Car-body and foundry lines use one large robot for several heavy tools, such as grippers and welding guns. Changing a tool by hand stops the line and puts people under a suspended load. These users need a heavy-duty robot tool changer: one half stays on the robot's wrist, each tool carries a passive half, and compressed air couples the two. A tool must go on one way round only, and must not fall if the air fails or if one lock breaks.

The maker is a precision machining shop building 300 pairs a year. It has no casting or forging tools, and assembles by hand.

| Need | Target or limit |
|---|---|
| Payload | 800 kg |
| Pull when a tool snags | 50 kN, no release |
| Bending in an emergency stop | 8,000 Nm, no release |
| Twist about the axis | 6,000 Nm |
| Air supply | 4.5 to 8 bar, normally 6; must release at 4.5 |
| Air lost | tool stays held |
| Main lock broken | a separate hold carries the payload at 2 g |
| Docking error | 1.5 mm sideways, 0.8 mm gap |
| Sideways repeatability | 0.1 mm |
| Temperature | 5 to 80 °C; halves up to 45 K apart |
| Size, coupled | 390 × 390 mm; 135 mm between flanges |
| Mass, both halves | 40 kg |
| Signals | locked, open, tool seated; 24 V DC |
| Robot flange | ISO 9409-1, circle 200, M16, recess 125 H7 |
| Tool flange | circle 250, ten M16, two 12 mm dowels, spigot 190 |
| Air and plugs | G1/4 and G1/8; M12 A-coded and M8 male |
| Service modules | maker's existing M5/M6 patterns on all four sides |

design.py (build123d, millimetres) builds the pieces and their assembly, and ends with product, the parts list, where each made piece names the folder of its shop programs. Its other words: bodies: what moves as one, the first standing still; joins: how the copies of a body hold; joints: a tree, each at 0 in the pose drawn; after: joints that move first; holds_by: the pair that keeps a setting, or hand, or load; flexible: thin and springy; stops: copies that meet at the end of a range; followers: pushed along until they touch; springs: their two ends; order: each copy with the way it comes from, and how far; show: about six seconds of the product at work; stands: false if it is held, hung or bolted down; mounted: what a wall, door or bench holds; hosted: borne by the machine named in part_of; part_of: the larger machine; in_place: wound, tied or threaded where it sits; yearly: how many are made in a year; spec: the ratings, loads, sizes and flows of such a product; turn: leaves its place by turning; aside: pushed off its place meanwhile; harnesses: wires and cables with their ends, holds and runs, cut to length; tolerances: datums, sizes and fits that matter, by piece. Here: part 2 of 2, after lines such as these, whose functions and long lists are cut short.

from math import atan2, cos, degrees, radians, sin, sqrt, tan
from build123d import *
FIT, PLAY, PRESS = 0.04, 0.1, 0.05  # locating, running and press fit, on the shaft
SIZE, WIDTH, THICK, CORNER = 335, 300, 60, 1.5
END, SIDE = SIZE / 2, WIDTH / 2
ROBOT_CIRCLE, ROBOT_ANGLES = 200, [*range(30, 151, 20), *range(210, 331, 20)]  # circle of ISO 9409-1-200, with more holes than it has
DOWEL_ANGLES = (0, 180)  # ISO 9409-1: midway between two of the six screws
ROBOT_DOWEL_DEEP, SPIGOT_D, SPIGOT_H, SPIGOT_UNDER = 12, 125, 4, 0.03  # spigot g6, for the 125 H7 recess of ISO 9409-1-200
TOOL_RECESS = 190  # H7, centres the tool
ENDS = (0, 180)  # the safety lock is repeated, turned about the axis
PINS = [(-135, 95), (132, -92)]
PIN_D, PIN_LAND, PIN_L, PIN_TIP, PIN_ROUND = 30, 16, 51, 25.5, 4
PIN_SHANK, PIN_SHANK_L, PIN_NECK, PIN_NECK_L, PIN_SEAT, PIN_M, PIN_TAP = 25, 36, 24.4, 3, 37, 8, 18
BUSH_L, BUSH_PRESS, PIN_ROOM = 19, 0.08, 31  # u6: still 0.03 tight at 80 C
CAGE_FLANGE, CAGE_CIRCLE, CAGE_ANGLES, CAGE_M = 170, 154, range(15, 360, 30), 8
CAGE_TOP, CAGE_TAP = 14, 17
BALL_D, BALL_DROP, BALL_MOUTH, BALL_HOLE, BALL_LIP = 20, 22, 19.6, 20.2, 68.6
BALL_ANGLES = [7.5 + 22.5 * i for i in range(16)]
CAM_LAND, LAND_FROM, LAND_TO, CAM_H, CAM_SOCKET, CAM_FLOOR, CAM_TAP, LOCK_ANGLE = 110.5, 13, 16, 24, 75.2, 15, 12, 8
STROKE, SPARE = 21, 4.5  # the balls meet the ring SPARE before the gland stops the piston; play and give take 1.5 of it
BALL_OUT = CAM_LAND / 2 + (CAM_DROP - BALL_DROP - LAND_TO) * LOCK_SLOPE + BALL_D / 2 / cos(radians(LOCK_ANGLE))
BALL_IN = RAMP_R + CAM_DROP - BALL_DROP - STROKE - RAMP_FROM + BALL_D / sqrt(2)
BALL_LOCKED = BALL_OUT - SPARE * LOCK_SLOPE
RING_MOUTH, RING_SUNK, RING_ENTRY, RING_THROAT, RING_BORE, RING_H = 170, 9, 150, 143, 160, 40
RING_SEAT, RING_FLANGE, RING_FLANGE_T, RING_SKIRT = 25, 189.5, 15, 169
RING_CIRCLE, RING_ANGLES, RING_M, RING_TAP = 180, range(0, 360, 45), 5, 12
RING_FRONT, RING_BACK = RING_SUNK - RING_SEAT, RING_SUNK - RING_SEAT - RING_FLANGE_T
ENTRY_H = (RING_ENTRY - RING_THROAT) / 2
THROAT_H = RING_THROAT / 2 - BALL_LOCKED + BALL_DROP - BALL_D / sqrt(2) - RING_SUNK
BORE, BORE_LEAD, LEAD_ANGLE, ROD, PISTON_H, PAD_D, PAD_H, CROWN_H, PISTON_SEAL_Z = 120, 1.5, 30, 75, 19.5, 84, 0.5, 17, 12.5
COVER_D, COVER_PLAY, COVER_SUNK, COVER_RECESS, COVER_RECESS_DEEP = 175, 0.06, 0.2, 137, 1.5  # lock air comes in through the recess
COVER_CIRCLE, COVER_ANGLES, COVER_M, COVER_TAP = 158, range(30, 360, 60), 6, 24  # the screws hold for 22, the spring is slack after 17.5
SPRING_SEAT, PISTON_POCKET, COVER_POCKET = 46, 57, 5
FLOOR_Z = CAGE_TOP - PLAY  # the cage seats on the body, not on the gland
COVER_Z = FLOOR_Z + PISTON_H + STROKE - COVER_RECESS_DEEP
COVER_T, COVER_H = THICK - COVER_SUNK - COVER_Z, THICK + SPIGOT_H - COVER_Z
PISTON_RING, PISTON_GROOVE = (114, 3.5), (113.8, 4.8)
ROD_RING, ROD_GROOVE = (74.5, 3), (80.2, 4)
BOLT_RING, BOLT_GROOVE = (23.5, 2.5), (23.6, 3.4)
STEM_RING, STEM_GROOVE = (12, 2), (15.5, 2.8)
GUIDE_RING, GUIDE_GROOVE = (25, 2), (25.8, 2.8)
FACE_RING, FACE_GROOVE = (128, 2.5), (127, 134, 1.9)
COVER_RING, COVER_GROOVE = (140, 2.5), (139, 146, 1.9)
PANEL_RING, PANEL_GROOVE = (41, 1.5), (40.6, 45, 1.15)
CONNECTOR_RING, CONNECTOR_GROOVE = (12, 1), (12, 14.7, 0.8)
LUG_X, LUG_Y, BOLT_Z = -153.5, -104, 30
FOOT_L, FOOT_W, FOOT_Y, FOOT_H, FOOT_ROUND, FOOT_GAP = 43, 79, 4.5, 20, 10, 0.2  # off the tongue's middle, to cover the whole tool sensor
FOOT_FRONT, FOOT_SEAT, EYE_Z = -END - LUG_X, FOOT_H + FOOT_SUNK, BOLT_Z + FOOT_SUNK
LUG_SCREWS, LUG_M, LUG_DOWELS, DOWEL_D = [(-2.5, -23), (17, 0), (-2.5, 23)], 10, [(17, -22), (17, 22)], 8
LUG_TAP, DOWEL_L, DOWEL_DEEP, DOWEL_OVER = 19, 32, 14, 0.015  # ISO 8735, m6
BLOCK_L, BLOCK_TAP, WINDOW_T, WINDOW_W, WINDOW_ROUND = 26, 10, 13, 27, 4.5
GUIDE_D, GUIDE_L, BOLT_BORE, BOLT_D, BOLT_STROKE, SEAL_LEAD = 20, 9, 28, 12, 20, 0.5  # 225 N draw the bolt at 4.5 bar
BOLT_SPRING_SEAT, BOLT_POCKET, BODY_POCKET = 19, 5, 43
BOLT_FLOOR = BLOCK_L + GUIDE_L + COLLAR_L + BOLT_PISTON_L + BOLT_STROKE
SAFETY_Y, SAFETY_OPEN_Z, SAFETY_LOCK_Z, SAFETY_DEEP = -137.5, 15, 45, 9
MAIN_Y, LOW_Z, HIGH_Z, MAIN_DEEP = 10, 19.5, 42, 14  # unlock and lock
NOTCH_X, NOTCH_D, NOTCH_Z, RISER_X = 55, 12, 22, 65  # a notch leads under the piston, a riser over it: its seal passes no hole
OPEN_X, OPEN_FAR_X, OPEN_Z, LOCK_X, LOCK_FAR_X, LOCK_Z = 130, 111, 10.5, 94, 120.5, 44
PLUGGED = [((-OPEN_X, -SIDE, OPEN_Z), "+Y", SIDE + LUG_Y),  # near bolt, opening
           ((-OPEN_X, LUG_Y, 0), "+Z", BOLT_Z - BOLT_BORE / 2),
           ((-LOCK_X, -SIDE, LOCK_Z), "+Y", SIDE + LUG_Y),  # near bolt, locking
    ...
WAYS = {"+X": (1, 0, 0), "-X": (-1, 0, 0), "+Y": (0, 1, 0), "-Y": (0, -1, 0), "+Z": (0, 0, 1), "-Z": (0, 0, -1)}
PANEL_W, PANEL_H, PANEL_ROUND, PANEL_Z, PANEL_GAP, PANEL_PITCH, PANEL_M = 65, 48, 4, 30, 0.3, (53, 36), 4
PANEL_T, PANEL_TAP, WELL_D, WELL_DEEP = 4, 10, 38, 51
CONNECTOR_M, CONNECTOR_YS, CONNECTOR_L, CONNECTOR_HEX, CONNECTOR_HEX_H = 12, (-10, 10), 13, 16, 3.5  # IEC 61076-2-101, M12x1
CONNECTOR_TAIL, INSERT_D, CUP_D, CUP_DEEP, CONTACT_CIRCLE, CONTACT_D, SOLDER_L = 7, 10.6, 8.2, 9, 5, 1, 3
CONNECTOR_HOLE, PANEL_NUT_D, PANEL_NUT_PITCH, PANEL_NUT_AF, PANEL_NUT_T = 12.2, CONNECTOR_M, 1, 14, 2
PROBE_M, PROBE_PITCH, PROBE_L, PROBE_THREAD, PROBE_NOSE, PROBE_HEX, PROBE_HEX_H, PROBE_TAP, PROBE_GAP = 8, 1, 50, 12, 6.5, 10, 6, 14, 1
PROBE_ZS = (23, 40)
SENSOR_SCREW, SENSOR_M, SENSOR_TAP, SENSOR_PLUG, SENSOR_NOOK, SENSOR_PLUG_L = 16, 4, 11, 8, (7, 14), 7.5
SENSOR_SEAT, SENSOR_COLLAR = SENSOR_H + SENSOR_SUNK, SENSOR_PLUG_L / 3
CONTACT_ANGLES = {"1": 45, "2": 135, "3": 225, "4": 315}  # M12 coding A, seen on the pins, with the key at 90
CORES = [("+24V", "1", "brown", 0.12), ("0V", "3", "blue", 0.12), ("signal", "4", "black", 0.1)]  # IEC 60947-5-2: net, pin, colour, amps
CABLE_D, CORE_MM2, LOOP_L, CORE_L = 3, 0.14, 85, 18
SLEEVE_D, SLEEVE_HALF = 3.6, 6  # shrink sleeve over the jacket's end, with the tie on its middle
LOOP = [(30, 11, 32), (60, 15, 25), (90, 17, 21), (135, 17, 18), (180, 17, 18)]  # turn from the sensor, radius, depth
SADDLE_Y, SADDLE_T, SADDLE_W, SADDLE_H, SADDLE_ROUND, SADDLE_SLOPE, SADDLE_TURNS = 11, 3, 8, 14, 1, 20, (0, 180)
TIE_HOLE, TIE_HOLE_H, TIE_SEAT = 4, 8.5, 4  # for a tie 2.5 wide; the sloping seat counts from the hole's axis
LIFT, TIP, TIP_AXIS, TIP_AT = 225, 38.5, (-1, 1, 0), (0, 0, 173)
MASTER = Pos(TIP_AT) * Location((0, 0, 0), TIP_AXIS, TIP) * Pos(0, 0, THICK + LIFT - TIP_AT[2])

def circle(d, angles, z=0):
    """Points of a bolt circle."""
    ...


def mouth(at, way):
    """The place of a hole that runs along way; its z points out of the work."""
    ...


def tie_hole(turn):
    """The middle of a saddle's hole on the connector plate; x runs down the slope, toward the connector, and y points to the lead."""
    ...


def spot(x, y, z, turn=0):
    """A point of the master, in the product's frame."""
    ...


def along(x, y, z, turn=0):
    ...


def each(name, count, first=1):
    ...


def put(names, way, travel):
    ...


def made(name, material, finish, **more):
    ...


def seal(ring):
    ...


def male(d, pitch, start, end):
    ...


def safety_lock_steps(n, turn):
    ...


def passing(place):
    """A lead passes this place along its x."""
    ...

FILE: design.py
def sensor_lead(n, state, mark):
    """A piston sensor's own lead: looped in the well, tied to its saddle over a sleeve that marks it, and soldered to its connector."""
    panel, turn = MASTER * mouth((-END, 0, PANEL_Z), "+X"), SADDLE_TURNS[n - 1]
    loop = [list((panel * Rot(0, 0, turn - a) * Pos(0, r, -depth)).position) for a, r, depth in LOOP]
    tie = panel * tie_hole(turn) * Pos(0, TIE_SEAT + SLEEVE_D / 2)
    back = panel * Pos(0, -CONNECTOR_YS[n - 1], -CONNECTOR_TAIL - SOLDER_L)
    cups = {pin: list((back * Rot(0, 0, a) * Pos(CONTACT_CIRCLE / 2, 0)).position) for pin, a in CONTACT_ANGLES.items()}
    cores = [(f"{state} {net}", *core) for net, *core in CORES]
    return {"name": f"{state} sensor lead", "after": "Plate seal-1",
            "ends": {"sensor": {"on": f"Piston sensor-{n}", "by": "lead", "at": spot(WELL_DEEP - PROBE_HEX_H - END, 0, PROBE_ZS[n - 1]), "out": NEAR_END},
                     "strip": {"body": "master", "by": "strip", **passing(tie * Pos(SLEEVE_HALF, 0))},
                     "M12": {"on": f"Connector insert-{n}", "by": "solder", "at": list(back.position), "out": along(1, 0, 0), "pins": cups}},  # a shrink sleeve on each cup
            "holds": {"sleeve": passing(tie * Pos(-SLEEVE_HALF, 0)), "tie": {"tie": "Connector plate-1", **passing(tie)}},
            "runs": [["sensor", LOOP_L, *loop, "sleeve"],
                     {"via": ["sleeve", SLEEVE_HALF, "tie", SLEEVE_HALF, "strip"], "cover": f"{mark} shrink"},
                     ["strip", CORE_L, "M12"]],
            "cables": [{"kind": f"3x{CORE_MM2} PUR sensor cable", "d": CABLE_D, "from": "sensor", "to": "strip",
                        "cores": [[net, pin, pin, colour, amps] for net, pin, colour, amps in cores]}],
            "wires": [[net, f"strip.{pin}", f"M12.{pin}", f"{CORE_MM2} mm2 {colour}", amps] for net, pin, colour, amps in cores]}


ALUMINIUM, TOOL_STEEL, ALLOY_STEEL = "aluminium 7075-T6", "tool steel D2", "alloy steel 42CrMo4"
ANODISED = "#c4b496 anodised aluminium"
CONNECTOR = "circular connector M12 A, 4 pins, male, panel, M12x1 fixing thread, solder cups, 60 V, 4 A"
TOOL_SENSOR = "inductive sensor, flat block 22.5 x 19.5 x 11, 2 mm, PNP 24 V, plug M8"
ABOVE, BELOW, NEAR_END = along(0, 0, 1), along(0, 0, -1), along(-1, 0, 0)
BALLS, BOLTS = list(enumerate(BALL_ANGLES, 1)), list(enumerate(ENDS, 1))

product = {
    "name": "Heavy-duty robot tool changer",
    "yearly": 300,
    "part_of": "industrial robot",
    "stands": False,
    "mounted": ["Master body-1", "Tool body-1"],
    "pieces": {
        **made("Master body", ALUMINIUM, ANODISED),
        **made("Tool body", ALUMINIUM, ANODISED),
        **made("Ball cage", TOOL_STEEL, "nickel"),
        **made("Cam", TOOL_STEEL, "nickel"),
        **made("Locking ring", TOOL_STEEL, "nickel"),
        **made("Piston", ALUMINIUM, ANODISED),  # leaves the magnet's field free
        **made("Cover", ALUMINIUM, ANODISED),
        **made("Alignment pin", "case-hardening steel 16MnCr5", "nickel"),
        **made("Alignment bush", TOOL_STEEL, "nickel"),
        **made("Slotted bush", TOOL_STEEL, "nickel"),
        **made("Safety lug", ALLOY_STEEL, "nickel"),
        **made("Bolt block", ALLOY_STEEL, "nickel"),
        **made("Safety bolt", ALLOY_STEEL, "nickel"),
        **made("Rod gland", "bronze CuSn12", "bronze"),
        **made("Guide bush", "bronze CuSn12", "bronze"),
        **made("Connector plate", "aluminium 6061-T6", "anodised aluminium"),
        **made("Piston spring", "spring steel", "blackened steel"),  # both springs are shot peened
        **made("Bolt spring", "spring steel", "blackened steel"),
        "Ball": {"bought": f"BALL {BALL_D}", "finish": "chrome"},
        "Piston seal": seal(PISTON_RING), "Rod seal": seal(ROD_RING), "Face seal": seal(FACE_RING), "Cover seal": seal(COVER_RING),
        "Bolt seal": seal(BOLT_RING), "Guide seal": seal(GUIDE_RING), "Stem seal": seal(STEM_RING),
        "Plate seal": seal(PANEL_RING), "Connector seal": seal(CONNECTOR_RING),
        "Guide band": {"bought": "piston guide strip 5.6 x 1.5, cut for a bore of 120", "material": "phenolic laminate", "finish": "brown plastic", "grams": 4, "flexible": True},
        "Piston magnet": {"bought": "flexible neodymium magnet strip 3 x 4, magnetised across its width", "material": "rubber NBR", "finish": "black rubber", "grams": 21},
        # every screw is class 8.8 or better, and is set in medium thread lock, as are the connector nuts
        "Cage screw": {"bought": "ISO4762 M8x20", "finish": "zinc steel"},
        "Cam screw": {"bought": "ISO4762 M5x20", "finish": "zinc steel"},
        "Cover screw": {"bought": "ISO7380 M6x25", "finish": "zinc steel"},
        "Pin screw": {"bought": "ISO4762 M8x30", "finish": "zinc steel"},
        "Block screw": {"bought": "ISO4762 M4x30", "finish": "zinc steel"},
        "Plate screw": {"bought": "ISO4762 M4x12", "finish": "zinc steel"},
        "Lug screw": {"bought": "ISO4762 M10x25", "finish": "zinc steel"},
        "Ring screw": {"bought": "ISO4762 M5x25", "finish": "zinc steel"},
        "Sensor screw": {"bought": "ISO10642 M4x20", "finish": "zinc steel"},
        "Sealing screw": {"bought": "ISO4026 M5x5", "finish": "zinc steel"},  # set in thread sealant
        "Lug dowel": {"bought": "hardened dowel pin 8 m6 x 32, ISO 8735", "material": "hardened steel, 60 HRC", "finish": "ground steel", "grams": 12},
        "Connector shell": {"bought": CONNECTOR, "material": "brass, nickel plated", "finish": "nickel", "grams": 9,
                            "threads": [male(CONNECTOR_M, 1, CONNECTOR_L, -CONNECTOR_TAIL)]},
        "Connector insert": {"bought": CONNECTOR, "material": "pa66", "finish": "black plastic", "grams": 2},
        "Connector nut": {"bought": "thin panel nut M12x1, hexagon 14, 2 thick, brass", "material": "brass", "finish": "nickel", "grams": 1.1,
                          "threads": [{"male": False, "d": PANEL_NUT_D, "pitch": PANEL_NUT_PITCH, "from": [0, 0, 0], "to": [0, 0, PANEL_NUT_T]}]},
        "Piston sensor": {"bought": "magnetic position sensor M8x1 x 50, teachable window, repeats to 0.1 mm, PNP and IO-Link 24 V, 3-wire PUR lead 0.14 mm2",
                          "material": "stainless steel", "finish": "stainless steel", "grams": 6,
                          "threads": [male(PROBE_M, PROBE_PITCH, 0, -PROBE_THREAD)]},
        "Tool sensor": {"bought": TOOL_SENSOR, "material": "PBT-GF30", "finish": "black plastic", "grams": 8},
        "Tool sensor plug": {"bought": TOOL_SENSOR, "material": "brass, nickel plated", "finish": "nickel", "grams": 3,
                             "threads": [male(SENSOR_PLUG, 1, SENSOR_PLUG_L, SENSOR_COLLAR)]},
    },
    "bodies": {
        "tool": ["Tool body-1"],
        "master": ["Master body-1", "Ball cage-1", "Cover-1", "Rod gland-1", "Rod seal-1", "Piston spring-1", "Connector plate-1",
                   "Face seal-1", "Cover seal-1", "Plate seal-1",
                   *each("Sealing screw", len(PLUGGED)), *each("Cage screw", 12), *each("Cover screw", 6), *each("Block screw", 8), *each("Plate screw", 4),
                   *[copy for name in ("Connector seal", "Alignment pin", "Pin screw", "Bolt spring", "Guide bush", "Guide seal", "Stem seal",
                                       "Bolt block", "Piston sensor", "Connector shell", "Connector insert", "Connector nut",
                                       "Tool sensor", "Tool sensor plug", "Sensor screw") for copy in each(name, 2)]],
        "piston": ["Piston-1", "Piston seal-1", "Piston magnet-1", "Guide band-1", "Cam-1", *each("Cam screw", 6)],
        **{f"bolt {n}": [f"Safety bolt-{n}", f"Bolt seal-{n}"] for n, _ in BOLTS},
        **{f"ball {n}": [f"Ball-{n}"] for n, _ in BALLS},
    },
    "joins": [
        *[[copy, "Tool body-1", "press"] for copy in ["Alignment bush-1", "Slotted bush-1", *each("Lug dowel", 4)]],
        *[[f"Guide bush-{n}", f"Bolt block-{n}", "press"] for n, _ in BOLTS],  # wetted with sealant
        # connectors and tool sensors come whole, with insert and plug potted in by their makers
        *[[f"{part}-{n}", f"{unit}-{n}", "press"] for part, unit in (("Connector insert", "Connector shell"), ("Tool sensor plug", "Tool sensor")) for n in (1, 2)],
    ],
    "joints": [
        # no shaft or guide: the robot carries the master freely, and pins and bushes lead only the last 50
        {"name": "dock", "type": "turn-slide", "on": "tool", "moves": "master", "at": TIP_AT, "axis": [0, 0, 1], "about": TIP_AXIS,
         "range": {"slide": [-LIFT, 0], "turn": [-TIP, 0]}, "after": {"dock.turn": -TIP, "unlock": STROKE}, "hosted": True},
        {"name": "unlock", "type": "slide", "on": "master", "moves": "piston", "at": spot(0, 0, CAGE_TOP), "axis": ABOVE, "range": [0, STROKE]},
        *[{"name": f"bolt {n}", "type": "slide", "on": "master", "moves": f"bolt {n}", "at": spot(BLOCK_L + GUIDE_L - END, LUG_Y, BOLT_Z, a),
           "axis": along(-1, 0, 0, a), "range": [0, BOLT_STROKE], "holds_by": "load"} for n, a in BOLTS],  # air holds it back, its spring holds it shot
        *[{"name": f"ball {n}", "type": "slide", "on": "master", "moves": f"ball {n}", "at": spot(BALL_OUT, 0, -BALL_DROP, a),
           "axis": along(1, 0, 0, a), "range": [BALL_IN - BALL_OUT, 0]} for n, a in BALLS],  # a free ball rolls 0.4 further, to its lip
    ],
    # the balls have no springs: the ring's entry and shoulder roll them back onto the cam
    "followers": [{"joint": f"ball {n}", "between": [f"Ball-{n}", "Cam-1"], "toward": -1} for n, _ in BALLS],
    "stops": [
        {"joint": "dock.slide", "at": -LIFT, "between": ["Master body-1", "Tool body-1"]},
        {"joint": "unlock", "at": 0, "between": ["Piston-1", "Rod gland-1"]},
        {"joint": "unlock", "at": STROKE, "between": ["Piston-1", "Cover-1"]},
        *[{"joint": f"bolt {n}", "at": 0, "between": [f"Safety bolt-{n}", "Master body-1"]} for n, _ in BOLTS],
        *[{"joint": f"bolt {n}", "at": BOLT_STROKE, "between": [f"Safety bolt-{n}", f"Guide bush-{n}"]} for n, _ in BOLTS],
    ],
    "springs": [
        {"copy": "Piston spring-1", "from": ["piston", spot(0, 0, FLOOR_Z + PISTON_H - PISTON_POCKET)], "to": ["master", spot(0, 0, COVER_Z + COVER_POCKET)]},
        *[{"copy": f"Bolt spring-{n}", "from": ["master", spot(BOLT_FLOOR + BODY_POCKET - END, LUG_Y, BOLT_Z, a)],
           "to": [f"bolt {n}", spot(BOLT_FLOOR - BOLT_POCKET - END, LUG_Y, BOLT_Z, a)]} for n, a in BOLTS],
    ],
    # the robot's own cordsets go onto the two M12 connectors and straight onto the tool sensors' M8 plugs
    "harnesses": [sensor_lead(1, "Locked", "yellow"), sensor_lead(2, "Unlocked", "white")],
    "order": [  # O-rings are stretched or folded into their grooves, and drawn unsqueezed
        {"put": ["Tool body-1"]},
        put(["Locking ring-1"], WAYS["-Z"], 60), put(each("Ring screw", len(RING_ANGLES)), WAYS["-Z"], 50),
        put(["Alignment bush-1", "Slotted bush-1"], WAYS["+Z"], 30), put(each("Lug dowel", 4), WAYS["+Z"], 40),
        put(each("Safety lug", 2), WAYS["+Z"], 30), put(each("Lug screw", 6), WAYS["+Z"], 90),
        {"group": "piston", "steps": [{"put": ["Piston-1"]}, put(["Piston seal-1"], ABOVE, 20),
                                      *[{"put": [strip], "in_place": "wound"} for strip in ("Piston magnet-1", "Guide band-1")]]},
        {"group": "lock", "steps": [  # balls, cam and ring run in MoS2 grease, NLGI 2
            {"put": ["Ball cage-1"]},
            *[{"put": [f"Ball-{n}"], "path": [along(-30, 0, 0, a), along(0, 0, -50)]} for n, a in BALLS],
            put(["Cam-1"], ABOVE, 70), put(["Rod gland-1"], ABOVE, 20), put(["Rod seal-1"], ABOVE, 20)]},
        {"group": "panel", "steps": [
            {"put": ["Connector plate-1"]}, put(each("Connector seal", 2), NEAR_END, 10),
            *[put([f"Connector shell-{n}", f"Connector insert-{n}"], NEAR_END, 30) for n in (1, 2)],
            put(each("Connector nut", 2), along(1, 0, 0), 15)]},
        {"group": "master", "steps": [
            {"put": ["Master body-1"]},
            *[put([f"Sealing screw-{n}"], along(*-Vector(WAYS[way])), 40) for n, (_, way, _) in enumerate(PLUGGED, 1)],
            put(["Face seal-1"], BELOW, 30), put(["@lock"], BELOW, 50),
            {**put(each("Cage screw", 12), BELOW, 90),  # with the cam lifted, the balls roll in and let the heads pass
             "aside": {"Cam-1": along(0, 0, STROKE), **{f"Ball-{n}": along(BALL_IN - BALL_OUT, 0, 0, a) for n, a in BALLS}}},
            put(["@piston"], ABOVE, 100), put(each("Cam screw", 6), BELOW, 40),  # tightened last, locked in a tool half, which centres the cam
            # its screws, turned crosswise, draw the cover down against the spring
            put(["Cover seal-1"], ABOVE, 30), put(["Piston spring-1"], ABOVE, 90), put(["Cover-1"], ABOVE, 30), put(each("Cover screw", 6), ABOVE, 40),
            *[step for n, a in BOLTS for step in safety_lock_steps(n, a)],
            put(each("Alignment pin", 2), BELOW, 50), put(each("Pin screw", 2), ABOVE, 60),
            put(each("Piston sensor", 2), NEAR_END, 120), put(["Plate seal-1"], NEAR_END, 20),  # each loose lead passes through the tube spanner
            # the leads are soldered and tied with the plate held off, upside down; half a turn clockwise winds them into the well
            put(["@panel"], NEAR_END, 30), put(each("Plate screw", 4), NEAR_END, 30),
            *[put([f"Tool sensor-{n}", f"Tool sensor plug-{n}"], BELOW, 30) for n in (1, 2)], put(each("Sensor screw", 2), BELOW, 30)]},
        put(["@master"], WAYS["+Z"], 60),
    ],
    "show": [
        {"move": {"dock.turn": -TIP, "unlock": STROKE}, "seconds": 1.5},
        {"move": {"dock.slide": -LIFT}, "seconds": 1.5},
        {"move": {"unlock": SPARE, "bolt 1": BOLT_STROKE, "bolt 2": BOLT_STROKE}, "seconds": 1},
        {"move": {"unlock": STROKE, "bolt 1": 0, "bolt 2": 0}, "seconds": 1},
        {"move": {"dock.slide": 0}, "seconds": 1},
        {"move": {"dock.turn": 0, "unlock": 0}, "seconds": 1},
    ],
    "tolerances": {  # the cones of cam and ring are ground to +-0.02 over gauge balls; with the seats below, the locked lift strays +-1.3
        "Master body": {"general": "ISO 2768-mK", "datums": [[0, -130, 0], [CAGE_FLANGE / 2, 0, CAGE_TOP / 2]],
                        "features": [*[{"at": [x, y, PIN_SEAT / 2], "size": "H7", "position": 0.04} for x, y in PINS],
                                     *[{"at": p, "size": "H7", "position": 0.04} for p in circle(ROBOT_CIRCLE, DOWEL_ANGLES, THICK - ROBOT_DOWEL_DEEP / 2)],
                                     {"at": [COVER_D / 2, 0, COVER_Z + COVER_T / 2], "size": "H7", "position": 0.06},
                                     {"at": [CAGE_CIRCLE / 2, 0, CAGE_TOP], "place": 0.05}]},
        "Tool body": {"general": "ISO 2768-mK", "datums": [[0, -100, 0], [RING_MOUTH / 2, 0, -RING_SEAT / 2]],
                      "features": [*[{"at": [x, y, -BUSH_L / 2], "size": "H7", "position": 0.04} for x, y in PINS],
                                   *[{"at": [s * (LUG_X + x), s * (LUG_Y + y), -FOOT_SEAT - DOWEL_DEEP / 2], "size": "H6", "position": 0.04}
                                     for s in (1, -1) for x, y in LUG_DOWELS],
                                   {"at": [RING_MOUTH / 2, 0, -RING_SEAT / 2], "size": "H7"}, {"at": [TOOL_RECESS / 2, 0, -RING_H], "size": "H7"},
                                   {"at": circle(RING_CIRCLE, [RING_ANGLES.step / 2], -RING_SEAT)[0], "place": 0.05}]},
        "Ball cage": {"general": "ISO 2768-mK", "datums": [[CAGE_CIRCLE / 2, 0, CAGE_TOP], [(CAGE_FLANGE - FIT) / 2, 0, CAGE_TOP / 2]],
                      "features": [{"at": p, "d": BALL_HOLE, "position": 0.06} for p in circle(2 * BALL_LOCKED, BALL_ANGLES, -BALL_DROP)]},
        "Cam": {"general": "ISO 2768-fH", "datums": [[0, 0, CAM_FLOOR], [CAM_LAND / 2, 0, LAND_TO - 1]],
                "features": [{"at": [CAM_LAND / 2, 0, LAND_TO - 1], "size": "js6"}]},
        "Locking ring": {"general": "ISO 2768-fH", "datums": [circle(RING_CIRCLE, [RING_ANGLES.step / 2], RING_FRONT)[0], [(RING_MOUTH - FIT) / 2, 0, RING_FRONT / 2]],
                         "features": [{"at": [RING_THROAT / 2, 0, -(ENTRY_H + THROAT_H) / 2], "size": "JS7", "position": 0.03}]},
        "Cover": {"general": "ISO 2768-mK", "datums": [[COVER_CIRCLE / 2, 0, 0], [(COVER_D - COVER_PLAY) / 2, 0, COVER_T / 2]],
                  "features": [{"at": [(COVER_D - COVER_PLAY) / 2, 0, COVER_T / 2], "size": "js6"},
                               {"at": [(SPIGOT_D - SPIGOT_UNDER) / 2, 0, COVER_H - SPIGOT_H / 2], "size": "js6", "position": 0.02}]},
        "Safety lug": {"general": "ISO 2768-mK", "datums": [[0, 0, -FOOT_H], [FOOT_FRONT, 0, -FOOT_H / 2]],
                       "features": [{"at": [x, y, -FOOT_H / 2], "size": "H7", "position": 0.04} for x, y in LUG_DOWELS]},
    },
    "spec": {
        "grams": 35000, "volts": 24, "celsius": [5, 80],
        "mates": [["Master body-1", "PCD 200"], ["Tool body-1", "PCD 250"],
                  *[["Master body-1", "G1/4 port", spot(END, MAIN_Y, z), along(1, 0, 0)] for z in (LOW_Z, HIGH_Z)],
                  *[["Master body-1", "G1/8 port", spot(-END, SAFETY_Y, z), NEAR_END] for z in (SAFETY_OPEN_Z, SAFETY_LOCK_Z)],
                  *[[f"Connector shell-{n}", "M12 male", spot(-END - CONNECTOR_L, 0, PANEL_Z + y), NEAR_END] for n, y in enumerate(CONNECTOR_YS, 1)],
                  *[[plug, "M8x1"] for plug in each("Tool sensor plug", 2)]],
        "work": [{"drive": "unlock", "by": "fluid", "out": "ball 1", "travel": BALL_OUT - BALL_IN, "newtons": 400, "rated": 6800}],
        "loads": [{"on": "Locking ring-1", "newtons": 60000, "way": [0, 0, 1]}, {"on": "Ball cage-1", "newtons": 60000, "way": BELOW},
                  *[{"on": lug, "newtons": 8000, "way": [0, 0, 1]} for lug in each("Safety lug", 2)],  # 800 kg at 2 g
                  *[{"on": f"Alignment pin-{n}", "newtons": 23000, "way": along(-y, x, 0), "at": spot(x, y, -PIN_LAND / 2)}
                    for n, (x, y) in enumerate(PINS, 1)],
                  {"in": "Master body-1", "bar": 8}],
        "flows": [{"of": "air", "bar": 6, "bore": 3, "in": spot(*port), "out": spot(*room)} for port, room in (
            ((END - 3, MAIN_Y, HIGH_Z), (NOTCH_X, MAIN_Y, HIGH_Z)), ((END - 3, MAIN_Y, LOW_Z), (NOTCH_X + NOTCH_D / 2, MAIN_Y, LOW_Z)),
            *[((3 - END, SAFETY_Y, SAFETY_OPEN_Z), (-OPEN_X, LUG_Y, BOLT_Z - 9, a)) for a in ENDS],
            *[((3 - END, SAFETY_Y, SAFETY_LOCK_Z), (-LOCK_X, LUG_Y, BOLT_Z, a)) for a in ENDS])],
    },
}
